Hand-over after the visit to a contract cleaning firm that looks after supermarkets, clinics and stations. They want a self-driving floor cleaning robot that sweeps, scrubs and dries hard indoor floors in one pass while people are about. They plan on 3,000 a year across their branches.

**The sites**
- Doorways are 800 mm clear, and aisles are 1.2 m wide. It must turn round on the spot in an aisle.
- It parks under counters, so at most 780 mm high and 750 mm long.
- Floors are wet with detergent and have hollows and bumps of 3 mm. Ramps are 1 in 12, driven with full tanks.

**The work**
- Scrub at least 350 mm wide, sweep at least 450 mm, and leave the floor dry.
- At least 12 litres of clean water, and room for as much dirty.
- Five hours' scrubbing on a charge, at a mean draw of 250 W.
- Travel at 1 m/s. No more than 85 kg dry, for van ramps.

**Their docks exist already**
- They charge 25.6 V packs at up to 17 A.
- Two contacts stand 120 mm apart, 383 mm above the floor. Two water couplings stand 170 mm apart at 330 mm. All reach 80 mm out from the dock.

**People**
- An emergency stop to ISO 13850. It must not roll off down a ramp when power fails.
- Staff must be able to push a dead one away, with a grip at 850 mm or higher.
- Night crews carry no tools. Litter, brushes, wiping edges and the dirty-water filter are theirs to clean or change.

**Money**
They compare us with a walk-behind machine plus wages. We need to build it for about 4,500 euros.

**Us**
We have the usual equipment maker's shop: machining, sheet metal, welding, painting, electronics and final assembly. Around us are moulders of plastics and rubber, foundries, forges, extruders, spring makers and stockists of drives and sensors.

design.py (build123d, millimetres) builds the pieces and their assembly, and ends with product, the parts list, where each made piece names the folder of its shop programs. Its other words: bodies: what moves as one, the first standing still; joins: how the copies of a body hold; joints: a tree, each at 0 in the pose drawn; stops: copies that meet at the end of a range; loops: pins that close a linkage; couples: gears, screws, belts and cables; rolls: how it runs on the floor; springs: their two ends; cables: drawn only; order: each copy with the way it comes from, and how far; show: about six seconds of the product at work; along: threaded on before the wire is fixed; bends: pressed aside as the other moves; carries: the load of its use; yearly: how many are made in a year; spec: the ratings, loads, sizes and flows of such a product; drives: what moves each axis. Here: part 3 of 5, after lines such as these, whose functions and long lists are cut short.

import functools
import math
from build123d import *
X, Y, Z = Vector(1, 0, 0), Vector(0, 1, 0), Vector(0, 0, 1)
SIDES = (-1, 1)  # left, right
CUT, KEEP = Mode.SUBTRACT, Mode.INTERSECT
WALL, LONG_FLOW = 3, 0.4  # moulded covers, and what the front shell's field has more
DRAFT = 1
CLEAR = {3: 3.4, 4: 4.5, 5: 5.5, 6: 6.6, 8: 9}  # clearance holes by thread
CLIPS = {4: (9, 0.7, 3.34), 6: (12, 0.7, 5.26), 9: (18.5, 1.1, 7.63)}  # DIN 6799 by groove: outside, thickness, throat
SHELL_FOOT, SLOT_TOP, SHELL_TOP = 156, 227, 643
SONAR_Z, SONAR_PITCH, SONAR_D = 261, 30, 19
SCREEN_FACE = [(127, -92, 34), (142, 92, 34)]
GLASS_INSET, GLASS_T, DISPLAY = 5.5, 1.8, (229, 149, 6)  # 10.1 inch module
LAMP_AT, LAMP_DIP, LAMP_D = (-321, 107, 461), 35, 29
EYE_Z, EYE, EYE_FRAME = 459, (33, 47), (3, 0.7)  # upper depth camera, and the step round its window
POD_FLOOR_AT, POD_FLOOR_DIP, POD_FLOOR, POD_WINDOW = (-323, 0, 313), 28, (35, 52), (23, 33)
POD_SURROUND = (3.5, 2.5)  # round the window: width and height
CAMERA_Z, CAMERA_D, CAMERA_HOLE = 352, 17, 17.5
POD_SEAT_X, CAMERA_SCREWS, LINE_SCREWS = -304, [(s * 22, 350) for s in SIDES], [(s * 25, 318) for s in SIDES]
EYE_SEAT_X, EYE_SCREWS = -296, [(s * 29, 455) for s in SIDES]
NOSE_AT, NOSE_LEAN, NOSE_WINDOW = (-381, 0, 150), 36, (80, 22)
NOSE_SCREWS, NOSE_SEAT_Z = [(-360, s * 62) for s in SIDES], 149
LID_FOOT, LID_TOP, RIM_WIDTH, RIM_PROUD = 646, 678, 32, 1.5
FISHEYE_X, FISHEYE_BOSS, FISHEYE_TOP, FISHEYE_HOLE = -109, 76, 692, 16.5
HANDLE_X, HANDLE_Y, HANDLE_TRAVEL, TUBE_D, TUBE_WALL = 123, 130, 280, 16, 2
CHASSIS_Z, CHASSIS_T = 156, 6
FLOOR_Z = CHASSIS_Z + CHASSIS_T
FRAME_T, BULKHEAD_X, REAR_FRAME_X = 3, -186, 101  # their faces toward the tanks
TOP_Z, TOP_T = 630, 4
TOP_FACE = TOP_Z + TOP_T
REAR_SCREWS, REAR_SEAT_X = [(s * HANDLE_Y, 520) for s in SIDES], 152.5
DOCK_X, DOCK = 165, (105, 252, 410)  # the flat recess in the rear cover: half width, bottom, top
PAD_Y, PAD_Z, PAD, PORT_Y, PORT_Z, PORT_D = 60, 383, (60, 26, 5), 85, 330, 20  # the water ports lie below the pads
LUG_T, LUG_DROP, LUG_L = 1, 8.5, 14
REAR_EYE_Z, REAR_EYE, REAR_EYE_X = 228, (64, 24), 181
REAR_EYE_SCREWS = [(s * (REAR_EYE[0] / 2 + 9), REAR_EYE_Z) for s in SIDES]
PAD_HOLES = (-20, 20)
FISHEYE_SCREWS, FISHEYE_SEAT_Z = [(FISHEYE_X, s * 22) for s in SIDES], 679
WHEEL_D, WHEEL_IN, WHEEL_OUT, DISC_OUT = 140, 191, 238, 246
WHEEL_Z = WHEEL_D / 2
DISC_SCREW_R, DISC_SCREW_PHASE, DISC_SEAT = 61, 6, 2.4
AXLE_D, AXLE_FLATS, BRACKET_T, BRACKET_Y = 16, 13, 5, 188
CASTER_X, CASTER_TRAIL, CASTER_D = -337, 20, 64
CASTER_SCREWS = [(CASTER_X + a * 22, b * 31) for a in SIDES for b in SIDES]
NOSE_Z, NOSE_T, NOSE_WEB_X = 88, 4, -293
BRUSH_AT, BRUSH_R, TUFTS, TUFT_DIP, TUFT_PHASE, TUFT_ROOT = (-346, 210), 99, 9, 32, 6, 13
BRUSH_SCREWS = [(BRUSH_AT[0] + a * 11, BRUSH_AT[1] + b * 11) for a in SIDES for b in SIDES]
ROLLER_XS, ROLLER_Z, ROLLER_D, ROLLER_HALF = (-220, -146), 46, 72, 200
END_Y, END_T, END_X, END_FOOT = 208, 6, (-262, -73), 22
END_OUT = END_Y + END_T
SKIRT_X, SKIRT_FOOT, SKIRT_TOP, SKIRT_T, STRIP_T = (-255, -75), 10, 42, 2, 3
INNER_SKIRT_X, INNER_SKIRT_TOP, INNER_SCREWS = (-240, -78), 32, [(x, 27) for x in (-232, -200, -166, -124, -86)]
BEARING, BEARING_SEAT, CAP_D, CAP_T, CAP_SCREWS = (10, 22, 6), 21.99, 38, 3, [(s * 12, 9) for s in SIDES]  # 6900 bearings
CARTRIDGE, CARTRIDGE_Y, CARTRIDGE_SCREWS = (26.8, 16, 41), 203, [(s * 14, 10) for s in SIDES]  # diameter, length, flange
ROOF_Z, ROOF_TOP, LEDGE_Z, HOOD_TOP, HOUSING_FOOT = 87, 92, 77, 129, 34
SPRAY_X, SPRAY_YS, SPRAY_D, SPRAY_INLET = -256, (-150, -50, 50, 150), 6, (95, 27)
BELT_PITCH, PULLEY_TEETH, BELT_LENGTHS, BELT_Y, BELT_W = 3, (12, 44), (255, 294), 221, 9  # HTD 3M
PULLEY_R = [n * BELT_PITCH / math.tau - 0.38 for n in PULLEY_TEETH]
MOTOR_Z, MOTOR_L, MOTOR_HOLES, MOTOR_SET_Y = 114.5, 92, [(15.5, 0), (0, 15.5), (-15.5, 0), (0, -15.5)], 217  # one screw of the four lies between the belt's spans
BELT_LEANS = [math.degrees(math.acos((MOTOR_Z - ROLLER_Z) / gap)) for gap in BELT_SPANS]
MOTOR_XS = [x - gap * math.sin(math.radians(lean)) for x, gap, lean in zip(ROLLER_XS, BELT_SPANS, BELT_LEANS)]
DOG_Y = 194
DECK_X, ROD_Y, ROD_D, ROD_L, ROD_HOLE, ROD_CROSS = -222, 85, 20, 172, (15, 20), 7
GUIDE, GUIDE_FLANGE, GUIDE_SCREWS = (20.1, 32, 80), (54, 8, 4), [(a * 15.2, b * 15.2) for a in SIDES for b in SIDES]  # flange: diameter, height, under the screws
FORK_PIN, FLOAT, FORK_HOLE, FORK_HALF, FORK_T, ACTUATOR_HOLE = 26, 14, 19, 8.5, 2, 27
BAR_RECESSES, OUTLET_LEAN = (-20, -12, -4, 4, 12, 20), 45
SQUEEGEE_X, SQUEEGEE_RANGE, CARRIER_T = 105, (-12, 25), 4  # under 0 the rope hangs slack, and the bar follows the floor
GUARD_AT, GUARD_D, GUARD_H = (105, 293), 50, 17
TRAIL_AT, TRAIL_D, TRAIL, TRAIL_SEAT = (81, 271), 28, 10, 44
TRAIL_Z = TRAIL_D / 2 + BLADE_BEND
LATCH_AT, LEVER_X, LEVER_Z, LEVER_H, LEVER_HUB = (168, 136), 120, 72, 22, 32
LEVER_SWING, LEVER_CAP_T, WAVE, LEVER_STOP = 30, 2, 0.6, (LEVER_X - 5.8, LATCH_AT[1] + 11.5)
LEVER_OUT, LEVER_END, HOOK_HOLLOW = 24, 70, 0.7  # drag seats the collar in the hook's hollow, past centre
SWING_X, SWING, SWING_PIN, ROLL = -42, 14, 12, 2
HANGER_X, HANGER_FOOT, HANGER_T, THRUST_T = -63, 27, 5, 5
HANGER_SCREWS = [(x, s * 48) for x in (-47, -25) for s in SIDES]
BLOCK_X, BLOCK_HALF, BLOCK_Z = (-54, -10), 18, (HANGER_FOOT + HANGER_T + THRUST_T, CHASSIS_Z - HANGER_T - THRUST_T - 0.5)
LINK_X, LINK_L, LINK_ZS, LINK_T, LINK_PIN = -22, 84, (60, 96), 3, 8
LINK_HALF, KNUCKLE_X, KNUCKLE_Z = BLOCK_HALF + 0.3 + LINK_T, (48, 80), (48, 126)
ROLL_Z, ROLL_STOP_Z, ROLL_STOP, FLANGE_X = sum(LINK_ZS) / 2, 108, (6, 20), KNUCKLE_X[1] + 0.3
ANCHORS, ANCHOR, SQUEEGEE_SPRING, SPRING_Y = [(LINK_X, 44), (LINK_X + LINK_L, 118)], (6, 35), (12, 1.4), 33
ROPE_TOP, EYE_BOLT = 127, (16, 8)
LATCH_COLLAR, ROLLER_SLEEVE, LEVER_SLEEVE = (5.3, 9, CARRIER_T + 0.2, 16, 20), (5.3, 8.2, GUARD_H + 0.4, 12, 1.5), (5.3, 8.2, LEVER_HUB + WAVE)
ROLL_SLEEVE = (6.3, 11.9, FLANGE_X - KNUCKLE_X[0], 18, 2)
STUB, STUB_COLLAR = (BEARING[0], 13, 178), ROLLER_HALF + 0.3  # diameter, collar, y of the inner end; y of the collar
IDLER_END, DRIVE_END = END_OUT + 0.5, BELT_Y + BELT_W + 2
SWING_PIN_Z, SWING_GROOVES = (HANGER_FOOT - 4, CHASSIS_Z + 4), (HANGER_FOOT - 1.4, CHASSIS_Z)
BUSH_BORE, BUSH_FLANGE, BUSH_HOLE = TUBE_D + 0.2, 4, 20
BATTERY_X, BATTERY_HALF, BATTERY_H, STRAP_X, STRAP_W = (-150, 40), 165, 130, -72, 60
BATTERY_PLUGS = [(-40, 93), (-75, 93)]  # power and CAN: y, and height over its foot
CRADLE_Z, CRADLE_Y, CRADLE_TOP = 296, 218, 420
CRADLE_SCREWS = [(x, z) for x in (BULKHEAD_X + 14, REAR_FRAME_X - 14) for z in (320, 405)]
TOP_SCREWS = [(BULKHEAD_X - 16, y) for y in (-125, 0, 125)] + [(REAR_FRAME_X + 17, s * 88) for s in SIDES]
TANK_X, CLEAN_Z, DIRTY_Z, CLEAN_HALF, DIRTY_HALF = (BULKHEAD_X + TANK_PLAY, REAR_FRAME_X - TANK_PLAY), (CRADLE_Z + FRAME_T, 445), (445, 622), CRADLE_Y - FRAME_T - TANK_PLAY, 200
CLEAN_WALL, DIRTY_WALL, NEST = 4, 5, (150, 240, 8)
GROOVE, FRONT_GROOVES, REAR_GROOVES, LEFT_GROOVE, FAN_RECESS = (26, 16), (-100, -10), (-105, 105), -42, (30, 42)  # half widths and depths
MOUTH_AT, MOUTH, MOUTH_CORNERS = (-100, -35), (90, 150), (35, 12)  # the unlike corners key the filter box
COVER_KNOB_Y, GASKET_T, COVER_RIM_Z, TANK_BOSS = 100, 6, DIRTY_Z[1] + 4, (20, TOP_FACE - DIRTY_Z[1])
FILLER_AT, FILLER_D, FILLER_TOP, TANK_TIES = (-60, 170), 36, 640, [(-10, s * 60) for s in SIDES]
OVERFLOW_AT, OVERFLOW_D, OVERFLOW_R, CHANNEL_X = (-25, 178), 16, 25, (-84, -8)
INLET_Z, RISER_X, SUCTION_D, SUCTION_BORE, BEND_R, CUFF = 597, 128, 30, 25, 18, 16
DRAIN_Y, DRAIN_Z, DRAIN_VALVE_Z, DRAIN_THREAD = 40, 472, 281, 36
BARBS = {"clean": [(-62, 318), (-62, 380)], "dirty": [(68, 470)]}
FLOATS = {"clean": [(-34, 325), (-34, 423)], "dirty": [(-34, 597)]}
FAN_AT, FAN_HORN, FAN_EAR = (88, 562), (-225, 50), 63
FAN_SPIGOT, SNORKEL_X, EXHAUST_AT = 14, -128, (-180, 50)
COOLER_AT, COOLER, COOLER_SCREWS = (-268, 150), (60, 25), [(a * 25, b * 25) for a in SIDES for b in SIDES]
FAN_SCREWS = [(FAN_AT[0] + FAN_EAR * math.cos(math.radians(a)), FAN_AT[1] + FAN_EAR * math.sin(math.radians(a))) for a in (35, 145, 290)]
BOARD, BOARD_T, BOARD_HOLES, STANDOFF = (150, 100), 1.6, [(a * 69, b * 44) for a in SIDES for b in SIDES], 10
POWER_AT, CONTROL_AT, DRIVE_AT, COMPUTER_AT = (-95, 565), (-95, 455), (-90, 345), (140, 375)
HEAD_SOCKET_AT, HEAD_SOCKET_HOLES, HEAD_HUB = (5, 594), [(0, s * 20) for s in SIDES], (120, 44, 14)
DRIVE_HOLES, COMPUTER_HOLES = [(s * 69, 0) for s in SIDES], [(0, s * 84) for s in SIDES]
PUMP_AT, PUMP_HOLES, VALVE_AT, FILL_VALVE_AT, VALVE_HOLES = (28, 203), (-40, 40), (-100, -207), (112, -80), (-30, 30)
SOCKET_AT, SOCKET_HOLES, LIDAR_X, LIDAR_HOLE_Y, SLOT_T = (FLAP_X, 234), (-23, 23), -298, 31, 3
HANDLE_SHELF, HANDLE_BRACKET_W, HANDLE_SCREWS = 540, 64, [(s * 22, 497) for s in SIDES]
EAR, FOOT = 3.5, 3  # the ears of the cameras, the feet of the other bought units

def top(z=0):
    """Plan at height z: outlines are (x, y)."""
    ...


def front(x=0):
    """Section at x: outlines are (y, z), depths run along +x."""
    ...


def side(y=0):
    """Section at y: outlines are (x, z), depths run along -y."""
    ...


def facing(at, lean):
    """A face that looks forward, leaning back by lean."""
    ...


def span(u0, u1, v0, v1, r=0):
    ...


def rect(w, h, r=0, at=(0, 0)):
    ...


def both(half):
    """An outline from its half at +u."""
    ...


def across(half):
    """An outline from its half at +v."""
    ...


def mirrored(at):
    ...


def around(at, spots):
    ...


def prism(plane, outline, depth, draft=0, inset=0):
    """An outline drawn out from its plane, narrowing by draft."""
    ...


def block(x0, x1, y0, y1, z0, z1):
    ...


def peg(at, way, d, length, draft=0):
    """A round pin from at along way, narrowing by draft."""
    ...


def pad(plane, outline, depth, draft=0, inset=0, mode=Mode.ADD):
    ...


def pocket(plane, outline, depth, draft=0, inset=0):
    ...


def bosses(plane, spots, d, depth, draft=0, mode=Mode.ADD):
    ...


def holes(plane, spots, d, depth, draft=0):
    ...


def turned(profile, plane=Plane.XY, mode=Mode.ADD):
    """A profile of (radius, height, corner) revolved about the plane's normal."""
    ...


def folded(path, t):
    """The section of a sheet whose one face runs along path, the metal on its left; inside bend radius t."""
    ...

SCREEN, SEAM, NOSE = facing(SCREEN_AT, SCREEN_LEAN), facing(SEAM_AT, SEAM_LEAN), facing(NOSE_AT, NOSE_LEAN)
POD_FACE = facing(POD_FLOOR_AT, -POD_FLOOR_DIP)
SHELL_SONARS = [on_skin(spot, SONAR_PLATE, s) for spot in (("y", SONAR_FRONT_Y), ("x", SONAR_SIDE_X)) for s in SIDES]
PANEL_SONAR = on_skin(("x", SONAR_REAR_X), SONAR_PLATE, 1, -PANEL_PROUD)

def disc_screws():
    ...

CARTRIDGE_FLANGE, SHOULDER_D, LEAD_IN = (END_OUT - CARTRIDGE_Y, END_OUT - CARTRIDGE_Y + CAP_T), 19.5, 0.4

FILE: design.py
def make_squeegee_hanger():
    """Its web stops the swing block."""
    with BuildPart() as hanger:
        pad(side(60), folded([(-15, CHASSIS_Z), (HANGER_X, CHASSIS_Z), (HANGER_X, HANGER_FOOT), (SWING_X + 14, HANGER_FOOT)], HANGER_T), 120)
        pad(front(HANGER_X - 1), both([(24, 20, 0), (24, 44, 20), (60, 135, 20), (60, 170, 0)]), 60, mode=KEEP)
        holes(top(CHASSIS_Z), HANGER_SCREWS, CLEAR[5], -HANGER_T)
        holes(top(CHASSIS_Z), [(SWING_X, 0)], SWING_PIN + 0.1, HANGER_FOOT - CHASSIS_Z)
    return hanger.part


def make_swing_pin():
    r, (z0, z1), w = SWING_PIN / 2, SWING_PIN_Z, CLIPS[9][1]
    grooves = [p for z in SWING_GROOVES for p in ((r, z), (4.5, z), (4.5, z + w + 0.05), (r, z + w + 0.05))]
    with BuildPart() as pin:
        turned([(0, z0), (r - 0.5, z0), (r, z0 + 0.5), *grooves, (r, z1 - 0.5), (r - 0.5, z1), (0, z1)])
    return pin.part

def link_block(x, z, pin_x, anchor):
    with BuildPart() as body:
        pad(top(z[0]), span(*x, -BLOCK_HALF, BLOCK_HALF), z[1] - z[0])
        holes(side(BLOCK_HALF), [(pin_x, level) for level in LINK_ZS], LINK_PIN + 0.1, 2 * BLOCK_HALF)
        holes(side(BLOCK_HALF), [anchor], ANCHOR[0] - 0.1, 2 * BLOCK_HALF)
    return body.part


def make_swing_block():
    with BuildPart() as body:
        add(link_block(BLOCK_X, BLOCK_Z, LINK_X, ANCHORS[0]))
        holes(top(BLOCK_Z[0]), [(SWING_X, 0)], SWING_PIN + 0.2, BLOCK_Z[1] - BLOCK_Z[0])
    return body.part


def make_roll_block():
    with BuildPart() as body:
        add(link_block(KNUCKLE_X, KNUCKLE_Z, LINK_X + LINK_L, ANCHORS[1]))
        holes(front(KNUCKLE_X[0]), [(0, ROLL_Z)], ROLL_SLEEVE[1] + 0.1, KNUCKLE_X[1] - KNUCKLE_X[0])
        holes(front(KNUCKLE_X[0]), [(0, ROLL_STOP_Z)], ROLL_STOP[0] - 0.1, KNUCKLE_X[1] - KNUCKLE_X[0])
    return body.part


LINK_WEB = (22, 17)  # from the pins to its ends, and to its outer face


def make_squeegee_link():
    """About its front pin; the lower one is the upper one turned over."""
    start, back = LINK_WEB
    with BuildPart() as link:
        pad(front(start), folded([(LINK_HALF, 0), (LINK_HALF, back), (-LINK_HALF, back), (-LINK_HALF, 0)], LINK_T), LINK_L - 2 * start)
        for s in SIDES:
            pad(side(s * LINK_HALF), span(-10, LINK_L + 10, -10, 10, 9), s * LINK_T)
        holes(side(LINK_HALF), [(0, 0), (LINK_L, 0)], LINK_PIN + 0.1, 2 * LINK_HALF)
    return link.part


def make_lever():
    """The left one, about its pivot and its middle plane; turned over it is the right one. Its hook closes behind the latch collar."""
    at_, r = LATCH_AT[0] - LEVER_X, LATCH_COLLAR[3] / 2
    reach, out = at_ + r + 0.1, -LEVER_OUT
    hook = [(LEVER_END, -4, 6), (reach + 6, 8, 2), (reach - 0.4, 7, 1), (reach - 0.1, 4.5, 3), (reach + HOOK_HOLLOW + 0.1, 1, 6), (reach + HOOK_HOLLOW, -r - 0.1, 5)]
    outline = [(-2, -2, 0), (8, out, 6), (LEVER_END, out, 4), *hook, (at_ - 12, -r - 0.1, 10), (3, 5, 0)]
    core = [(8.1, 0.2, 0.5), (7.2, -4, 3), (3.8, -7.5, 0.8), (10, out + WALL, 2), (LEVER_END - 3.5, out + WALL, 2), (LEVER_END - 3.5, -4, 3), (reach + 5, 5.4, 0.6), (reach + 2.8, 5.4, 0.6),
            (reach + 3.6, -r - WALL, 7), (at_ - 13, -r - WALL, 4)]
    with BuildPart() as lever:
        for s in SIDES:
            pad(top(), outline, s * LEVER_H / 2, 0.6)
        pad(side(20), span(-30, LEVER_END + 0.2, -LEVER_H / 2 - 0.2, LEVER_H / 2 + 0.2, 7), 60, mode=KEEP)
        for s in SIDES:
            bosses(top(), [(0, 0)], 15, s * LEVER_HUB / 2, 0.6)
            add([peg((x, out + 0.2, 0), Z * s, 2.2, LEVER_H / 2 - 2, 0.6) for x in range(46, 65, 3)])
            pocket(top(s * WALL / 2), core, s * LEVER_H / 2, -0.6)
            pocket(side(out - 2), rect(8, 5.5, 0.5, (32, s * 6)), -7, 0.6)
            holes(top(), [(0, 0)], 8.4, s * LEVER_HUB, -0.5)
    return lever.part


def make_lever_cap():
    with BuildPart() as cap:
        pad(top(), [(-10, -10, 8), (10, -22, 8), (50, -22, 3), (50, 22, 3), (10, 22, 8), (-10, 10, 8)], LEVER_CAP_T)
        holes(top(), [(0, 0)], CLEAR[5], LEVER_CAP_T)
    return cap.part


def make_guard_roller():
    r = GUARD_D / 2
    with BuildPart() as roller:
        turned([(4.2, 6), (4.27, 0), (7, 0), (7.2, 5), (r - 2.7, 5), (r - 2.5, 0), (r, 0), (r - 0.2, GUARD_H, 0.8), (r - 2.4, GUARD_H), (r - 2.6, 7.5), (14.7, 7.5), (14.5, GUARD_H), (12.7, GUARD_H), (12.5, 7.5), (7.2, 7.5), (7, GUARD_H), (4.32, GUARD_H)])
        with PolarLocations(0, 8):
            add(prism(top(7), span(13.5, r - 1.5, -0.9, 0.9), GUARD_H - 7.5, DRAFT))
    return roller.part


# ---------------------------------------------------------------- tanks

def dirty_plan():
    """V grooves stiffen its walls against the suction; the fan's sleeve has a recess, and the filler and overflow a channel."""
    (x0, x1), half, (w, deep), (floor, recess) = TANK_X, DIRTY_HALF, GROOVE, FAN_RECESS
    vee = lambda middle, wall, inward, along: [(middle - along * w, wall, 14), (middle, wall + inward * deep, 12), (middle + along * w, wall, 14)]
    swapped = lambda points: [(v, u, r) for u, v, r in points]
    channel_y = FILLER_AT[1] - FILLER_D / 2 - 6
    channel = [(CHANNEL_X[1], half, 14), (CHANNEL_X[1], channel_y, 22), (CHANNEL_X[0], channel_y, 22), (CHANNEL_X[0], half, 14)]
    fan_recess = [(x0, FAN_AT[0] + floor + 10, 14), (x0 + recess, FAN_AT[0] + floor, 12), (x0 + recess, FAN_AT[0] - floor, 12), (x0, FAN_AT[0] - floor - 10, 14)]
    rear = [p for y in REAR_GROOVES for p in swapped(vee(y, x1, -1, 1))]
    ahead = [p for y in FRONT_GROOVES[::-1] for p in swapped(vee(y, x0, 1, -1))]
    return [(x0, -half, 20), *vee(LEFT_GROOVE, -half, 1, 1), (x1, -half, 20), *rear, (x1, half, 20), *channel, (x0, half, 20), *fan_recess, *ahead]


def tank_form(z, plan, inset, nest):
    """nest: 1 for the lower tank, with a boss on top; -1 for the upper one, with its recess and two hollow ties against the suction."""
    with BuildPart() as form:
        pad(top(z[0] + inset), plan, z[1] - z[0] - 2 * inset, inset=inset)
        fillet(form.edges().filter_by(Plane.XY), 10 - inset)
        shift = -nest * inset + 1.5 * (nest < 0)
        pad(top(DIRTY_Z[0] + shift - 2), rect(*NEST[:2], 40, (sum(TANK_X) / 2, 0)), NEST[2] + 2, 45, inset=-0.4 * shift - 1, mode=Mode.ADD if nest > 0 else CUT)
        low, high, lip = z[0] + shift + NEST[2], z[1] - inset, 26
        tie = [(0, low - 1), (lip, low - 1), (lip, low), (16 + inset, low, 8 - inset), (13 + inset, sum(z) / 2), (16 + inset, high, 8 - inset), (lip, high), (lip, high + 1), (0, high + 1)]
        for spot in TANK_TIES * (nest < 0):
            turned(tie, Plane((*spot, 0)), CUT)
    return form.part


def clean_form(inset):
    return tank_form(CLEAN_Z, span(*TANK_X, -CLEAN_HALF, CLEAN_HALF, 20), inset, 1)


def dirty_form(inset):
    return tank_form(DIRTY_Z, dirty_plan(), inset, -1)


def mouth(grow=0):
    """The dirty tank's mouth about its own middle, or an outline so much larger."""
    u, v = MOUTH[0] / 2 + grow, MOUTH[1] / 2 + grow
    return across([(-u, v, MOUTH_CORNERS[0] + grow), (u, v, MOUTH_CORNERS[1] + grow)])


def make_clean_tank():
    with BuildPart() as clean:
        add(clean_form(0))
        add(clean_form(CLEAN_WALL), mode=CUT)
        holes(front(TANK_X[1]), BARBS["clean"] + FLOATS["clean"], 16, -CLEAN_WALL - 2)
        holes(top(CLEAN_Z[1]), [FILLER_AT], FILLER_D, -CLEAN_WALL - 2)
        holes(top(CLEAN_Z[1]), [OVERFLOW_AT], OVERFLOW_D, -CLEAN_WALL - 2)
    return clean.part


def make_dirty_tank():
    with BuildPart() as dirty:
        add(dirty_form(0))
        add(dirty_form(DIRTY_WALL), mode=CUT)
        pocket(top(DIRTY_Z[1]), around(MOUTH_AT, mouth()), -DIRTY_WALL - 2)
        holes(front(TANK_X[1]), BARBS["dirty"] + FLOATS["dirty"], 16, -DIRTY_WALL - 2)
        holes(front(TANK_X[1]), [(0, INLET_Z), (DRAIN_Y, DRAIN_Z)], SUCTION_D, -DIRTY_WALL - 2)
        holes(front(TANK_X[0] + FAN_RECESS[1]), [FAN_AT], SUCTION_D, DIRTY_WALL + 2)
    return dirty.part


def make_tank_cover():
    """It is screwed to the tank's own bosses, and touches no other piece of the frame."""
    u, v = MOUTH[0] / 2 + 13, MOUTH[1] / 2 + 13
    with BuildPart() as cover:
        pad(top(TOP_FACE), both([(14, -COVER_KNOB_Y - 11, 10), (u, -v, 24), (u, v, 24), (14, COVER_KNOB_Y + 11, 10)]), WALL)
        pad(top(TOP_FACE), mouth(10), COVER_RIM_Z - TOP_FACE, DRAFT)
        pocket(top(TOP_FACE), mouth(10), COVER_RIM_Z - TOP_FACE, -DRAFT, inset=3.2)
        for y in range(-45, 46, 30):
            pad(top(TOP_FACE), rect(MOUTH[0] + 16, 2, 0, (0, y)), -6, DRAFT)
        holes(top(TOP_FACE), mirrored((0, COVER_KNOB_Y)), CLEAR[4], WALL)
    return cover.part


def make_tank_gasket():
    with BuildPart() as gasket:
        pad(top(), mouth(12), GASKET_T)
        pocket(top(), mouth(4.5), GASKET_T)
    return gasket.part


FILTER, FILTER_DEPTH, FILTER_INLET = mouth(-1), 100, (-MOUTH_AT[1], INLET_Z - DIRTY_Z[1])


def make_filter_box():
    """It fills the mouth, and goes in one way round only."""
    with BuildPart() as box:
        pad(top(), mouth(3.5), 2.2)
        pad(top(), FILTER, -FILTER_DEPTH, DRAFT)
        pocket(top(2.2), FILTER, -FILTER_DEPTH, DRAFT, inset=2)
        add([prism(top(-FILTER_DEPTH), rect(56, 2.5, 0, (4, v)), 3) for v in range(-54, 55, 6)], mode=CUT)
        holes(front(MOUTH[0] / 2), [FILTER_INLET], SUCTION_D + 2, -6)
    return box.part


def make_board():
    with BuildPart() as board:
        with BuildSketch():
            RectangleRounded(*BOARD, 3)
            with Locations(BOARD_HOLES):
                Circle(1.6, mode=CUT)
        extrude(amount=BOARD_T)
    return board.part


def make_power_board():
    return make_board()


def make_control_board():
    return make_board()


# ---------------------------------------------------------------- standard parts

def socket_drive(af, z, depth):
    with BuildSketch(top(z), mode=Mode.PRIVATE) as hexagon:
        RegularPolygon(af / 2, 6, major_radius=False)
    extrude(hexagon.sketch, amount=-depth, mode=CUT)


def cap_screw(d, length):
    head, af = {4: (7, 3), 5: (8.5, 4), 6: (10, 5)}[d]
    with BuildPart() as screw:
        turned([(0, -length), (0.39 * d, -length), (d / 2, 0.12 * d - length), (d / 2, 0), (head / 2, 0), (head / 2, 0.9 * d), (head / 2 - 0.1 * d, d), (0, d)])
        socket_drive(af, d, 0.55 * d)
    return screw.part


def button_screw(d, length):
    head, h = min(1.9 * d, 14), 0.55 * d
    with BuildPart() as screw:
        turned([(0, -length), (0.39 * d, -length), (d / 2, 0.12 * d - length), (d / 2, 0), (head / 2, 0), (head / 2, 0.15 * h), (0.38 * head, 0.65 * h), (0.22 * head, h), (0, h)])
        socket_drive({3: 2, 4: 2.5, 5: 3, 8: 5}[d], h, 0.65 * h)
    return screw.part


def tapping_screw(length, d=3.5):
    with BuildPart() as screw:
        turned([(0, -length), (0.35, -length), (d / 2, 2.8 - length), (d / 2, 0), (3.3, 0), (3.3, 1.7), (2.25, 2.9), (0, 2.9)])
        for w, h in ((3.6, 0.8), (0.8, 3.6)):
            pocket(top(2.9), rect(w, h), -1.5)
    return screw.part


def set_screw(d, length):
    with BuildPart() as screw:
        turned([(0, -length), (0.3 * d, -length), (d / 2, 0.2 * d - length), (d / 2, 0), (0, 0)])
        socket_drive(d / 2, 0, d / 2)
    return screw.part


def nut(d, af, h, collar=0):
    with BuildPart() as hexagon:
        with BuildSketch():
            RegularPolygon(af / 2, 6, major_radius=False)
        extrude(amount=h)
        if collar:
            turned([(0, h), (0.47 * af, h), (0.4 * af, h + collar), (0, h + collar)])
        holes(top(), [(0, 0)], d, h + collar)
    return hexagon.part


def annulus(outer, bore, h, z=0):
    with BuildPart() as tube:
        turned([(bore / 2, z), (outer / 2, z), (outer / 2, z + h), (bore / 2, z + h)])
    return tube.part


def dowel(d, length):
    with BuildPart() as pin:
        turned([(0, 0), (d / 2 - 0.3, 0), (d / 2, 0.5), (d / 2, length - 0.5), (d / 2 - 0.3, length), (0, length)])
    return pin.part


def e_clip(groove):
    outer, t, throat = CLIPS[groove]
    with BuildPart() as clip:
        add(annulus(outer, groove, t))
        pocket(top(), span(0, outer, -throat / 2, throat / 2), t)
    return clip.part


def clevis_pin(d, groove, grip):
    """Its head's seat is z = 0; the groove begins at -grip."""
    r, end = d / 2, -grip - CLIPS[groove][1] - 0.05
    with BuildPart() as pin:
        turned([(0, end - 2), (r - 0.5, end - 2), (r, end - 1.5), (r, end), (groove / 2, end), (groove / 2, -grip), (r, -grip), (r, 0), (r + 2, 0), (r + 2, 2), (0, 2)])
    return pin.part


def anchor_pin():
    """The hook lies in its neck, 3 from the end."""
    r, length = ANCHOR[0] / 2, ANCHOR[1]
    with BuildPart() as pin:
        turned([(0, 0), (r - 0.5, 0), (r, 0.5), (r, length - 3.8), (r - 1, length - 3.8), (r - 1, length - 2.2), (r, length - 2.2), (r, length, 0.6), (0, length)])
    return pin.part


def eye_bolt():
    d, bore = EYE_BOLT
    with BuildPart() as bolt:
        turned([(0, -8), (2.5, -8), (2.5, 0), (5.5, 0), (5.5, 2), (3, 4.5), (0, 4.5)])
        add(Solid.make_torus((d + bore) / 4, (d - bore) / 4, Plane((0, 0, 2 + d / 2), z_dir=X)))
    return bolt.part


# ---------------------------------------------------------------- bought units

def hub_stator():
    """Along +z from the bracket's outer face."""
    with BuildPart() as stator:
        bosses(top(), [(0, 0)], AXLE_D, -BRACKET_T - 10)
        pad(top(1), rect(AXLE_FLATS, 30), -30, mode=KEEP)
        turned([(0, 0), (12, 0), (12, 8), (50, 8), (50, 42), (0, 42)])
        holes(top(-20), [(0, 0)], 8, 26)
        pad(front(-5), [(-10, 0.5), (-10, 2.5), (-42, 2.5, 2), (-42, -12), (-40, -12), (-40, 0.5)], 10)  # the brake's release lever, which is left fixed
    return stator.part


def hub_rotor():
    z0, z1 = WHEEL_IN - BRACKET_Y, WHEEL_OUT - BRACKET_Y
    with BuildPart() as rotor:
        turned([(12.05, z0), (64, z0), (64, z1), (0, z1), (0, 43), (50.5, 43), (50.5, 7.9), (12.05, 7.9)])
        holes(top(z1), disc_screws(), 3, -8)
    return rotor.part


def hub_tyre():
    z0, z1 = WHEEL_IN - BRACKET_Y, WHEEL_OUT - BRACKET_Y
    with BuildPart() as tyre:
        turned([(64, z0), (WHEEL_D / 2, z0, 3), (WHEEL_D / 2, z1, 2), (64, z1)])
    return tyre.part


def caster_plate():
    with BuildPart() as plate:
        pad(top(NOSE_Z), rect(60, 78, 8), -3)
        holes(top(NOSE_Z), [(x - CASTER_X, y) for x, y in CASTER_SCREWS], CLEAR[6], -3)
        bosses(top(NOSE_Z - 3), [(0, 0)], 44, -7)
        bosses(top(NOSE_Z - 10), [(0, 0)], 10, -8)
    return plate.part


def caster_fork():
    z = CASTER_D / 2
    with BuildPart() as fork:
        bosses(top(NOSE_Z - 10), [(0, 0)], 44, -10)
        pad(side(3), [(-18, NOSE_Z - 19, 0), (CASTER_TRAIL - 8, z - 9, 8), (CASTER_TRAIL + 11, z - 9, 8), (20, NOSE_Z - 19, 0)], 6)
        holes(top(NOSE_Z - 10), [(0, 0)], 10.1, -8.2)
        holes(side(5), [(CASTER_TRAIL, z)], 8.1, 10)
    return fork.part


def caster_wheels():
    with BuildPart() as wheels:
        half = [(0, 21), (18, 21), (20, 23), (CASTER_D / 2, 23, 8), (CASTER_D / 2, 3.3, 5), (4, 3.3)]
        turned(half + [(r, -z, *c) for r, z, *c in reversed(half)])
    return wheels.part


def brush_motor():
    with BuildPart() as motor:
        turned([(0, 0), (21, 0), (21, 38, 3), (0, 38)])
        bosses(top(), [(0, 0)], 14, -3)
        holes(top(-3), [(0, 0)], 8.1, 15)
        holes(top(), [(x - BRUSH_AT[0], y - BRUSH_AT[1]) for x, y in BRUSH_SCREWS], 3, 8)
    return motor.part


def brush_shaft():
    with BuildPart() as shaft:
        bosses(top(11.9), [(0, 0)], 8, -46)
        pocket(top(-12), span(3.5, 5, -5, 5), -25)
    return shaft.part


def tuft():
    length = (BRUSH_R - TUFT_ROOT) / math.cos(math.radians(TUFT_DIP))
    with BuildPart() as bristles:
        turned([(0, 0), (3, 0), (3, 52), (1.8, 52), (3.6, length), (0, length)])
    return bristles.part


def roller_brush():
    """Along z; the slot at +z takes the drive pin."""
    r, h = ROLLER_D / 2, ROLLER_HALF
    with BuildPart() as roller:
        turned([(5.1, h), (20, h), (20, h - 3), (r, h - 3), (r, 3 - h), (20, 3 - h), (20, -h), (5.1, -h), (5.1, 24 - h), (0, 24 - h), (0, h - 24), (5.1, h - 24)])
        pocket(top(h), rect(3.2, 24), DOG_Y - 2 - h)
        with PolarLocations(0, 10):
            pocket(top(-h), span(21, r + 1, -1.5, 1.5), 2 * h)
    return roller.part


def roller_motor():
    """Its face is z = 0, its body below."""
    with BuildPart() as motor:
        turned([(0, 0), (21, 0), (21, -MOTOR_L, 3), (0, -MOTOR_L)])
        bosses(top(), [(0, 0)], 14, 2)
        holes(top(2), [(0, 0)], 5.1, -62)
        holes(top(), MOTOR_HOLES, 3, -6)
    return motor.part


def motor_pulley():
    """z = 0 is the belt's inner edge; the hub lies toward the motor."""
    r, rim, hub = PULLEY_R[0], PULLEY_R[0] + 2.2, END_OUT - BELT_Y
    with BuildPart() as wheel:
        turned([(2.5, hub), (6, hub), (6, -1.2), (rim, -1.2), (rim, -0.3), (r, -0.3), (r, BELT_W + 0.3), (rim, BELT_W + 0.3), (rim, BELT_W + 1.2), (2.5, BELT_W + 1.2)])
        add(peg((0, 0, MOTOR_SET_Y - BELT_Y), Y, 3, 7), mode=CUT)
    return wheel.part


def roller_pulley():
    """Its hub bears on the outer bearing's inner ring."""
    r, hub = PULLEY_R[1], CARTRIDGE_Y + CARTRIDGE[1] - BELT_Y
    with BuildPart() as wheel:
        turned([(STUB[0] / 2, hub), (STUB[1] / 2, hub), (STUB[1] / 2, -1.2), (r, -1.2), (r, BELT_W + 1.2), (STUB[0] / 2, BELT_W + 1.2)])
        add(peg((0, 0, BELT_W / 2), -Y, 4, r + 1), mode=CUT)
    return wheel.part


def motor_shaft():
    """In the motor's frame, with a flat for the pulley's set screw."""
    tip = DRIVE_END - END_Y
    with BuildPart() as shaft:
        turned(span(0, 2.5, -59.9, tip))
        add(block(-3, 3, 2, 3, END_T, tip), mode=CUT)
    return shaft.part


def belt(gap):
    with BuildPart() as loop:
        for grow, mode in ((1.3, Mode.ADD), (0, CUT)):
            small, large = (r + grow for r in PULLEY_R)
            sin = (large - small) / gap
            cos = math.sqrt(1 - sin * sin)
            with BuildSketch():
                with BuildLine():
                    ThreePointArc((-large * cos, large * sin), (0, -large), (large * cos, large * sin))
                    Line((large * cos, large * sin), (small * cos, gap + small * sin))
                    ThreePointArc((small * cos, gap + small * sin), (0, gap + small), (-small * cos, gap + small * sin))
                    Line((-small * cos, gap + small * sin), (-large * cos, large * sin))
                make_face()
            extrude(amount=BELT_W, mode=mode)
    return loop.part


def guide_bush():
    """z = 0 is the flange's seat; the pilot passes through the chassis."""
    (bore, d, length), (flange, h, seat) = GUIDE, GUIDE_FLANGE
    with BuildPart() as bush:
        turned([(bore / 2, 0.5 - CHASSIS_T), (bore / 2 + 0.5, -CHASSIS_T), (d / 2 - 0.5, -CHASSIS_T), (d / 2, 0.5 - CHASSIS_T), (d / 2, 0), (flange / 2, 0), (flange / 2, h), (d / 2, h), (d / 2, length - CHASSIS_T), (bore / 2, length - CHASSIS_T)])
        holes(top(), GUIDE_SCREWS, CLEAR[5], h)
        holes(top(seat), GUIDE_SCREWS, 10, h)
    return bush.part


def footed(outline, h, spots, foot, screw=4):
    """A cased unit on a flat foot."""
    with BuildPart() as unit:
        pad(top(), foot, FOOT)
        pad(top(), outline, h)
        holes(top(), spots, CLEAR[screw], FOOT)
    return unit.part


def actuator():
    with BuildPart() as case:
        add(footed(rect(36, 40, 10), 114, mirrored((0, ACTUATOR_HOLE)), rect(36, 2 * ACTUATOR_HOLE + 14, 7)))
        holes(top(), [(0, 0)], 12.1, 96)
    return case.part


def actuator_rod():
    """z = 0 is its pin hole."""
    with BuildPart() as rod:
        add(dowel(12, 112).moved(Pos(0, 0, -7)))
        add(peg((-7, 0, 0), X, 5.05, 14), mode=CUT)
    return rod.part


def spray_rail():
    """Its barbed nozzles go into the housing's ledge, z = 0."""
    (y_in, z_in), z, nozzles = SPRAY_INLET, 10, [(0, y) for y in SPRAY_YS]
    with BuildPart() as rail:
        add([peg((0, -160, z), Y, 11, 320), peg((0, y_in, z), Z, 10, z_in - z + 5), peg((0, y_in, z_in), -Y, 8, 18)])
        bosses(top(), nozzles, 10, z)
        bosses(top(), nozzles, SPRAY_D, -8)
        add([peg((0, -157, z), Y, 5, 314), peg((0, y_in, z), Z, 5, z_in - z + 2.5), peg((0, y_in, z_in), -Y, 4.5, 20), *(peg((0, y, -8), Z, 2, z + 8) for y in SPRAY_YS)], mode=CUT)
    return rail.part


def hand_knob():
    with BuildPart() as knob:
        with BuildSketch(top(2.5)) as lobes:
            RegularPolygon(12, 6)
            fillet(lobes.vertices(), 5)
        extrude(amount=5.5)
        bosses(top(), [(0, 0)], 11, 2.5)
        bosses(top(), [(0, 0)], 5, -10)
    return knob.part


def trail_stem():
    with BuildPart() as stem:
        turned([(0, 17), (3, 17), (3, 0), (8, 0), (8, -4), (3, -4), (3, -8), (0, -8)])
    return stem.part


def trail_fork():
    z = TRAIL_Z - TRAIL_SEAT
    with BuildPart() as fork:
        pad(side(10), [(10, -4, 2), (-14, -4, 2), (-TRAIL - 6, z - 5, 5), (-TRAIL + 6, z - 5, 5)], 20)
        pocket(top(-10), rect(60, 15), -40)
        holes(top(-4), [(0, 0)], 6.1, -4.2)
        holes(side(11), [(-TRAIL, z)], 5.1, 22)
    return fork.part


def trail_wheel():
    with BuildPart() as wheel:
        half = [(0, 11), (2.5, 11), (2.5, 7.2), (7, 7.2), (7, 6.5), (TRAIL_D / 2, 6.5, 3)]
        turned(half + [(r, -z, *c) for r, z, *c in reversed(half)])
    return wheel.part


def elbow(d, bore, before, r, angle, after, cuff=0):
    """A pipe that rises along z to the origin, bends toward -x and runs on; its cuff takes a hose of the pipe's diameter."""
    hollow = lambda outer=d, inner=bore: Face(Wire.make_circle(outer / 2), [Wire.make_circle(inner / 2)])
    pivot = Axis((-r, 0, 0), -Y)
    with BuildPart() as pipe:
        add([Solid.extrude(hollow(), -Z * before), Solid.revolve(hollow(), angle, pivot), Solid.extrude(hollow(), Z * after).rotate(pivot, angle)])
        if cuff:
            add(annulus(d + 5, d, cuff + 2.5, after - 2.5).rotate(pivot, angle))
    return pipe.part


def outlet_elbow():
    with BuildPart() as pipe:
        add(elbow(SUCTION_D, 22, 14, BEND_R, OUTLET_LEAN, 4, CUFF))
        holes(top(-14), [(0, 0)], 25.1, 12.5, 0.6)
    return pipe.part


def tank_elbow(inner_x):
    """From inner_x in the tank back to the riser's line, and down."""
    return elbow(SUCTION_D, SUCTION_BORE, RISER_X - BEND_R - inner_x, BEND_R, 90, 8, CUFF)


VALVE_SEAT = DOCK_X - WALL - RISER_X - BEND_R  # from the drain valve's bend to the rear cover


def drain_valve():
    """Its spout runs along -z; the spout's hole looks along +x, down."""
    z, r = -VALVE_SEAT, SUCTION_D / 2
    with BuildPart() as body:
        add(elbow(SUCTION_D, SUCTION_BORE, VALVE_SEAT, BEND_R, 90, 8, CUFF))
        turned([(SUCTION_BORE / 2, z + 3), (23, z + 3), (23, z), (DRAIN_THREAD / 2, z), (DRAIN_THREAD / 2, z - 11), (r, z - 11), (r, z - 40), (0, z - 40), (0, z - 37.5), (SUCTION_BORE / 2, z - 37.5)])
        add(peg((0, 0, z - 26), X, 20, 20), mode=CUT)
    return body.part


def drain_sleeve():
    """Half a turn brings its hole under the spout's."""
    z, r = -VALVE_SEAT, SUCTION_D / 2 + 0.05
    with BuildPart() as sleeve:
        turned([(r, z - 11.2), (17.6, z - 11.2), (17.6, z - 43, 1.5), (0, z - 43), (0, z - 40.1), (r, z - 40.1)])
        pad(top(z - 43), rect(30, 5, 2), -7)
        add(peg((0, 0, z - 26), -X, 20, 20), mode=CUT)
    return sleeve.part


def overflow_pipe():
    """z = 0 is the clean tank's top; it turns down again outside the tank."""
    with BuildPart() as pipe:
        add(elbow(OVERFLOW_D, 12, 30 + CLEAN_WALL, OVERFLOW_R, 180, 14).moved(Pos(0, 0, 30)))
        add(annulus(OVERFLOW_D + 6, OVERFLOW_D - 1, 3))
    return pipe.part


def tank_boss():
    with BuildPart() as boss:
        turned([(0, 0), (TANK_BOSS[0] / 2, 0), (TANK_BOSS[0] / 2, TANK_BOSS[1], 1), (2, TANK_BOSS[1]), (2, 1), (0, 1)])
    return boss.part


def fan_sleeve():
    """From the fan's spigot, at z = 0, to the snorkel's."""
    r, length = SUCTION_D / 2 - 0.3, TANK_X[0] + FAN_RECESS[1] - BULKHEAD_X + FRAME_T - 2
    folds = [(0, FAN_SPIGOT), (5, FAN_SPIGOT + 4), (1, FAN_SPIGOT + 8.5), (5, FAN_SPIGOT + 13), (0, FAN_SPIGOT + 17)]
    with BuildPart() as sleeve:
        turned([(r, 0), (r + 2.5, 0), *((r + 2.5 + out, z) for out, z in folds), (r + 2.5, length), (r, length), *((r + out, z) for out, z in folds[::-1])])
    return sleeve.part


def tank_barb():
    with BuildPart() as barb:
        add(elbow(10, 6, 14, 8, 90, 14).moved(Pos(0, 0, 14)))
        turned([(3, -6), (8, -6), (8, 0), (12, 0), (12, 3), (3, 3)])
    return barb.part


def float_switch():
    with BuildPart() as switch:
        turned([(0, -55), (7, -55), (7, -6), (8, -6), (8, 0), (12, 0), (12, 3), (5, 3), (5, 10), (0, 10)])
    return switch.part


def filler_pipe():
    """z = 0 is the clean tank's top."""
    r, h = FILLER_D / 2, FILLER_TOP - CLEAN_Z[1]
    with BuildPart() as pipe:
        turned([(r - 2, -CLEAN_WALL), (r, -CLEAN_WALL), (r, 0), (r + 3, 0), (r + 3, 3), (r, 3), (r, h), (r - 2, h)])
    return pipe.part


def filler_plug():
    r = FILLER_D / 2
    with BuildPart() as plug:
        turned([(0, -2), (r - 5, -2), (r - 5, -14), (r - 2.8, -14), (r - 1.8, -11), (r - 1.8, 0), (r + 3, 0, 1), (r + 3, 8, 2), (0, 8)])
    return plug.part


def snorkel():
    with BuildPart() as pipe:
        add(elbow(SUCTION_D, SUCTION_BORE, SNORKEL_X - TANK_X[0] - FAN_RECESS[1] + FAN_SPIGOT + 1.5, BEND_R, 90, 28))
    return pipe.part


def fan():
    """Its face is z = 0, with the inlet's spigot below."""
    horn = (FAN_AT[0] - FAN_HORN[1], BULKHEAD_X - FRAME_T - FAN_HORN[0])
    with BuildPart() as blower:
        turned([(SUCTION_BORE / 2, -FAN_SPIGOT), (SUCTION_D / 2, -FAN_SPIGOT), (SUCTION_D / 2, 0), (55, 0), (55, 54, 5), (36, 54), (36, 76, 4), (0, 76), (0, 20), (SUCTION_BORE / 2, 20)])
        ears = [(FAN_AT[0] - y, z - FAN_AT[1]) for y, z in FAN_SCREWS]
        bosses(top(), ears, 20, FOOT)
        holes(top(), ears, CLEAR[3], FOOT)
        add(peg((horn[0], 0, horn[1]), -Y, 32, 80))
        add(peg((horn[0], -10, horn[1]), -Y, 27, 70), mode=CUT)
    return blower.part


def silencer():
    with BuildPart() as can:
        turned([(16, 15), (19, 15), (19, 0), (24, -5), (24, -125), (17.5, -132), (17.5, -150), (15, -150), (15, CUFF - 150), (12.5, CUFF - 150), (12.5, 0), (16, 0)])
    return can.part


def cooler():
    w, h = COOLER
    with BuildPart() as unit:
        pad(top(), rect(w, w, 4), h)
        holes(top(), [(0, 0)], w - 3, h)
        holes(top(), COOLER_SCREWS, CLEAR[3], h)
        bosses(top(3), [(0, 0)], 26, h - 3)
        for size in ((w - 2, 3), (3, w - 2)):  # struts; the blades are left out
            pad(top(h), rect(*size), -3)
    return unit.part


def head_socket():
    return footed(rect(24, 26, 3), 26, HEAD_SOCKET_HOLES, rect(16, 50, 4), 3)


def cable_lug():
    """Its eye lies on z = 0; its barrel stands up from the tongue."""
    with BuildPart() as lug:
        pad(top(), span(-5, 5, -LUG_DROP - 3, 5, 4.5), LUG_T)
        holes(top(), [(0, 0)], 5.3, LUG_T)
        bosses(top(), [(0, -LUG_DROP)], 5.6, LUG_L)
    return lug.part


def battery():
    with BuildPart() as pack:
        pad(top(), span(*BATTERY_X, -BATTERY_HALF, BATTERY_HALF, 8), BATTERY_H)
        pocket(top(BATTERY_H), rect(STRAP_W + 1, 400, 0, (STRAP_X, 0)), -5)
        for s in SIDES:
            pocket(top(), span(-45, 45, s * 138, s * 170), 1.5)
        for size, spot in zip(((36, 18), (14, 10)), BATTERY_PLUGS):
            pad(front(BATTERY_X[0]), rect(*size, 3, spot), -10)
    return pack.part


def finned(size, h, spots, foot, sockets):
    """sockets: for each, its plane on the case."""
    with BuildPart() as unit:
        add(footed(rect(*size, 3), h, spots, rect(*foot, 4), 3))
        for u in range(-40, 41, 8):
            pocket(top(h), rect(4, size[1], 0, (u, 0)), -6)
        for socket in sockets.values():
            pad(socket.offset(-1), rect(12, 8, 1), 6)
    return unit.part

def pump():
    with BuildPart() as unit:
        add(footed(rect(24, 34, 4, (18, 0)), 50, [(d, 0) for d in PUMP_HOLES], rect(94, 30, 5)))
        add(peg((-30, 0, 20), X, 34, 40))
        bosses(top(50), [(18, -9), (18, 9)], 8, 12)
        holes(top(62), [(18, -9), (18, 9)], 5, -25)
    return unit.part


def valve():
    with BuildPart() as unit:
        add(footed(rect(24, 26, 4), 48, [(d, 0) for d in VALVE_HOLES], rect(72, 24, 4)))
        add(peg((-22, 0, 32), X, 8, 44))
        add(peg((-22, 0, 32), X, 5, 44), mode=CUT)
    return unit.part


def side_unit(d):
    """The charging socket or key switch; its face looks along +y."""
    with BuildPart() as unit:
        add(footed(rect(32, 24, 3), 46, [(u, 0) for u in SOCKET_HOLES], rect(58, 20, 4), 3))
        add(peg((0, 12, SONAR_Z - SLOT_TOP - SLOT_T), Y, 24, 6))
        add(peg((0, 18, SONAR_Z - SLOT_TOP - SLOT_T), -Y, d, 12), mode=CUT)
    return unit.part


def lidar():
    with BuildPart() as unit:
        add(footed(rect(46, 46, 22.9), 18, mirrored((0, LIDAR_HOLE_Y)), rect(30, 2 * LIDAR_HOLE_Y + 12, 6), 3))
        turned([(0, 0), (23, 0), (23, -14), (21, -25), (19.5, -25), (19, -35, 1.5), (0, -35)])
    return unit.part


def sensor(seat, spots, case, depth, nose):
    """A module behind the seat at x, with a foot across its screw bosses and a nose that looks out through the wall."""
    (y0, z), (y1, _) = spots
    with BuildPart() as unit:
        pad(front(seat), span(y0 - 5, y1 + 5, z - 5, z + 5, 3), math.copysign(EAR, depth))
        pad(front(seat), case, depth)
        holes(front(seat), spots, CLEAR[4], math.copysign(EAR, depth))
        add(nose)
    return unit.part


def lens_spot(plane, spot, d):
    """The sunk ring round a lens."""
    turned([(0, 0.5), (d / 2, 0.5), (d / 2, -0.6), (d / 2 - 0.8, -0.6), (d / 4, -0.1), (0, 0)], plane.shift_origin(plane.from_local_coords(spot)), CUT)


def upper_camera():
    with BuildPart() as unit:
        add(sensor(EYE_SEAT_X, EYE_SCREWS, rect(42, 56, 4, (0, EYE_Z)), 18, prism(front(EYE_SEAT_X), rect(EYE[0] - 1, EYE[1] - 1, 6.5, (0, EYE_Z)), -14.5)))
        lens_spot(facing((EYE_SEAT_X - 14.5, 0, EYE_Z), 0), (0, -9), 8)
    return unit.part


def colour_camera():
    with BuildPart() as lens:
        turned([(0, 0), (CAMERA_D / 2 - 0.3, 0), (CAMERA_D / 2 - 0.3, 28), (5.5, 28), (5.5, 27), (0, 29)], Plane((POD_SEAT_X, 0, CAMERA_Z), z_dir=-X))
    return sensor(POD_SEAT_X, CAMERA_SCREWS, rect(30, 28, 3, (0, CAMERA_Z)), 14, lens.part)


def line_sensor():
    nose = prism(front(POD_SEAT_X), rect(POD_WINDOW[0] - 1, POD_WINDOW[1] - 1, 6.5, (0, POD_FLOOR_AT[2])), -40).cut(prism(POD_FACE.offset(POD_SURROUND[1] - 0.5), rect(80, 80), 40))
    return sensor(POD_SEAT_X, LINE_SCREWS, rect(34, 42, 3, (0, POD_FLOOR_AT[2])), 16, nose)


def rear_camera():
    return sensor(REAR_EYE_X, REAR_EYE_SCREWS, rect(REAR_EYE[0] + 4, REAR_EYE[1] + 6, 3, (0, REAR_EYE_Z)), -12, prism(front(REAR_EYE_X), rect(*REAR_EYE, 6, (0, REAR_EYE_Z)), 13, inset=0.3))


def nose_camera():
    with BuildPart() as unit:
        pad(NOSE.offset(-0.3), rect(*NOSE_WINDOW, 9), -26)
        pad(top(NOSE_SEAT_Z), span(NOSE_SCREWS[0][0] - 5, NOSE_SCREWS[0][0] + 5, NOSE_SCREWS[0][1] - 5, NOSE_SCREWS[1][1] + 5, 3), -EAR)
        holes(top(NOSE_SEAT_Z), NOSE_SCREWS, CLEAR[4], -EAR)
        for u in (-20, -5, 20):
            lens_spot(NOSE.offset(-0.3), (u, 0), 5)
    return unit.part


def fisheye_camera():
    with BuildPart() as unit:
        pad(top(), rect(12, 54, 4), -EAR)
        pad(top(), rect(28, 28, 3), -14)
        turned([(0, 0), (8, 0), (8, FISHEYE_TOP - FISHEYE_SEAT_Z), (3.5, FISHEYE_TOP - FISHEYE_SEAT_Z + 2.4, 12), (0, FISHEYE_TOP - FISHEYE_SEAT_Z + 2.4)])
        holes(top(), [(0, y) for _, y in FISHEYE_SCREWS], CLEAR[4], -EAR)
    return unit.part


def lamp():
    """About the middle of its seat."""
    face = facing((0, 0, 0), -LAMP_DIP)
    with BuildPart() as unit:
        add(peg((-10, 0, 0), X, 17.5, 24).cut(prism(face, rect(60, 60), 30)))
        turned([(0, 0), (LAMP_D / 2, 0), (LAMP_D / 2, 1.8), (LAMP_D / 2 - 1.5, 1.8), (6, 0.7), (4, 1.6), (0, 1.6)], face)
    return unit.part


def sonar_module():
    with BuildPart() as module:
        for s in SIDES:
            turned([(0, -1.8), (5.5, -1.8), (5.5, -2.4), (7, -2.4), (7, -1.4), (SONAR_D / 2 - 0.1, -1.4), (SONAR_D / 2 - 0.1, -10), (0, -10)], Plane((s * SONAR_PITCH / 2, 0, 0)))
        pad(top(-8), rect(SONAR_PITCH + SONAR_D + 3, SONAR_D + 3, 4), -7)
    return module.part


def touch_glass():
    with BuildPart() as glass:
        pad(top(), both(SCREEN_FACE), -GLASS_T, inset=GLASS_INSET + 0.3)
    return glass.part


def cased(w, h, t, r=2):
    with BuildPart() as unit:
        pad(top(), rect(w, h, r), t)
    return unit.part


def panel_button(d, head, h, depth):
    with BuildPart() as button:
        turned([(0, h), (head / 2, h, min(h / 2, 1)), (head / 2, 0), (d / 2, 0), (d / 2, -depth), (0, -depth)])
    return button.part


def stop_head():
    with BuildPart() as head:
        turned([(0, 0), (12, 0), (15, 3), (15, 8), (13, 12.5, 2), (0, 12.5)])
    return head.part


def grommet(hole, t):
    r, lip = hole / 2, hole / 16
    with BuildPart() as sleeve:
        turned([(r - 2, -1.5, 0.6), (r + lip, -1.5, 0.6), (r + lip, 0), (r, 0), (r, t), (r + lip, t), (r + lip, t + 1.5, 0.6), (r - 2, t + 1.5, 0.6)])
    return sleeve.part


def dock_port():
    with BuildPart() as port:
        turned([(4, -15), (5, -15), (5, -8), (9.5, -8), (9.5, 0), (14, 0), (14, 4), (8, 4), (4, -2)])
    return port.part


# ---------------------------------------------------------------- where things sit

def at(point, way=Z, across_=None):
    """A place whose z axis points along way."""
    return Plane(point, x_dir=across_, z_dir=way).location


def flank(s, x, y, z):
    """A place on side s whose z axis points outward and whose y axis points up."""
    return at((x, s * y, z), Y * s, -X * s)


def on(plane, spots, way=1):
    return [at(plane.from_local_coords(tuple(p[:2])), plane.z_dir * way) for p in spots]


def upright(y, z, x=BULKHEAD_X - FRAME_T):
    """A place on the bulkhead's front."""
    return at((x, y, z), -X, -Y)


LIFTS = {"deck": (DECK_X, ROOF_TOP + FORK_PIN), "squeegee": (SQUEEGEE_X, ROPE_TOP)}  # the actuators' eyes
FIELD_Z, BOARD_X, FRONT_X = LID_TOP - RIM_PROUD, BULKHEAD_X - STANDOFF, BULKHEAD_X - FRAME_T
HUBS = [flank(s, 0, BRACKET_Y, WHEEL_Z) * Rot(0, 0, -2 * DISC_SCREW_PHASE * (s > 0)) for s in SIDES]
DISCS = [hub * Pos(0, 0, WHEEL_OUT - BRACKET_Y) for hub in HUBS]
CAPS, CARTRIDGES = [flank(-1, x, END_OUT, ROLLER_Z) for x in ROLLER_XS], [flank(1, x, CARTRIDGE_Y, ROLLER_Z) for x in ROLLER_XS]
MOTORS = [flank(1, x, END_Y, MOTOR_Z) * Rot(0, 0, -lean) for x, lean in zip(MOTOR_XS, BELT_LEANS)]
BUSHES = [Pos(DECK_X, s * ROD_Y, FLOOR_Z) for s in SIDES]
LUGS, DRAIN = [at((DOCK_X, s * PAD_Y, PAD_Z), -X, -Y) for s in SIDES], at((RISER_X + BEND_R, DRAIN_Y, DRAIN_VALVE_Z), -X, -Z)
LINK_PINS, LINK_GRIP = [at((x, LINK_HALF, z), Y, X) for z in LINK_ZS for x in (LINK_X, LINK_X + LINK_L)], 2 * LINK_HALF + 0.3
LIFT_PIN, LIFT_GRIP = at((DECK_X + FORK_HALF, 0, ROOF_TOP + FORK_PIN), X, Y), 2 * FORK_HALF + 0.3
HANDLE_BUSHES = [Pos(HANDLE_X, s * HANDLE_Y, HANDLE_SHELF) for s in SIDES] + [at((HANDLE_X, s * HANDLE_Y, TOP_Z), -Z, X) for s in SIDES]
SONARS = [p.location for p in (*SHELL_SONARS, PANEL_SONAR)]
within = lambda places, spots, z: [p * Pos(u, v, z) for p in places for u, v in spots]
bush_screws = lambda places: within(places, mirrored((0, BUSH_HOLE)), BUSH_FLANGE)

# Screws by kind, then by what they fasten. Each place is the middle of the head's seat, z toward the driver.
SCREWS = {
    "Button screw M3x6": {
        "cradle": [at((x, s * (CRADLE_Y + FRAME_T), z), Y * s) for x, z in CRADLE_SCREWS for s in SIDES],
        "handle brackets": on(front(REAR_FRAME_X + 2 * FRAME_T), [p for s in SIDES for p in around((s * HANDLE_Y, 0), HANDLE_SCREWS)]),
        "fan": on(front(FRONT_X - FOOT), FAN_SCREWS, -1), "units": on(front(FRONT_X - FOOT), around(DRIVE_AT, DRIVE_HOLES) + around(COMPUTER_AT, COMPUTER_HOLES) + around(HEAD_SOCKET_AT, HEAD_SOCKET_HOLES), -1),
        "slot units": on(top(SLOT_TOP + SLOT_T + FOOT), mirrored((LIDAR_X, LIDAR_HOLE_Y)) + [(SOCKET_AT[0] + d, s * SOCKET_AT[1]) for d in SOCKET_HOLES for s in SIDES])},
    "Button screw M3x8": {
        "left disc": within(DISCS[:1], disc_screws(), DISC_SEAT), "right disc": within(DISCS[1:], disc_screws(), DISC_SEAT),
        "idler caps": within(CAPS, CAP_SCREWS, CAP_T), "cartridges": within(CARTRIDGES, CARTRIDGE_SCREWS, CARTRIDGE_FLANGE[1]),
        "right skirt": on(side(END_Y - 2 * SKIRT_T), INNER_SCREWS), "deck fork": on(top(ROOF_Z), mirrored((DECK_X, FORK_HOLE)), -1),
        "boards": on(front(BOARD_X - BOARD_T), around(POWER_AT, BOARD_HOLES) + around(CONTROL_AT, BOARD_HOLES), -1),
        "top plate": on(top(TOP_FACE), TOP_SCREWS), "rear cover": on(front(REAR_SEAT_X + 3.5), REAR_SCREWS),
        "pads": on(front(DOCK_X - WALL), [(s * PAD_Y + d, PAD_Z) for s in SIDES for d in PAD_HOLES], -1),
        "handle bushes": bush_screws(HANDLE_BUSHES[:2]), "top bushes": bush_screws(HANDLE_BUSHES[2:])},
    "Button screw M3x10": {
        "brush motor": on(top(NOSE_Z), BRUSH_SCREWS, -1),
        "roller motors": within(MOTORS, MOTOR_HOLES, END_T)},
    "Button screw M3x30": {"cooler": on(top(SLOT_TOP + SLOT_T + COOLER[1]), around(COOLER_AT, COOLER_SCREWS))},
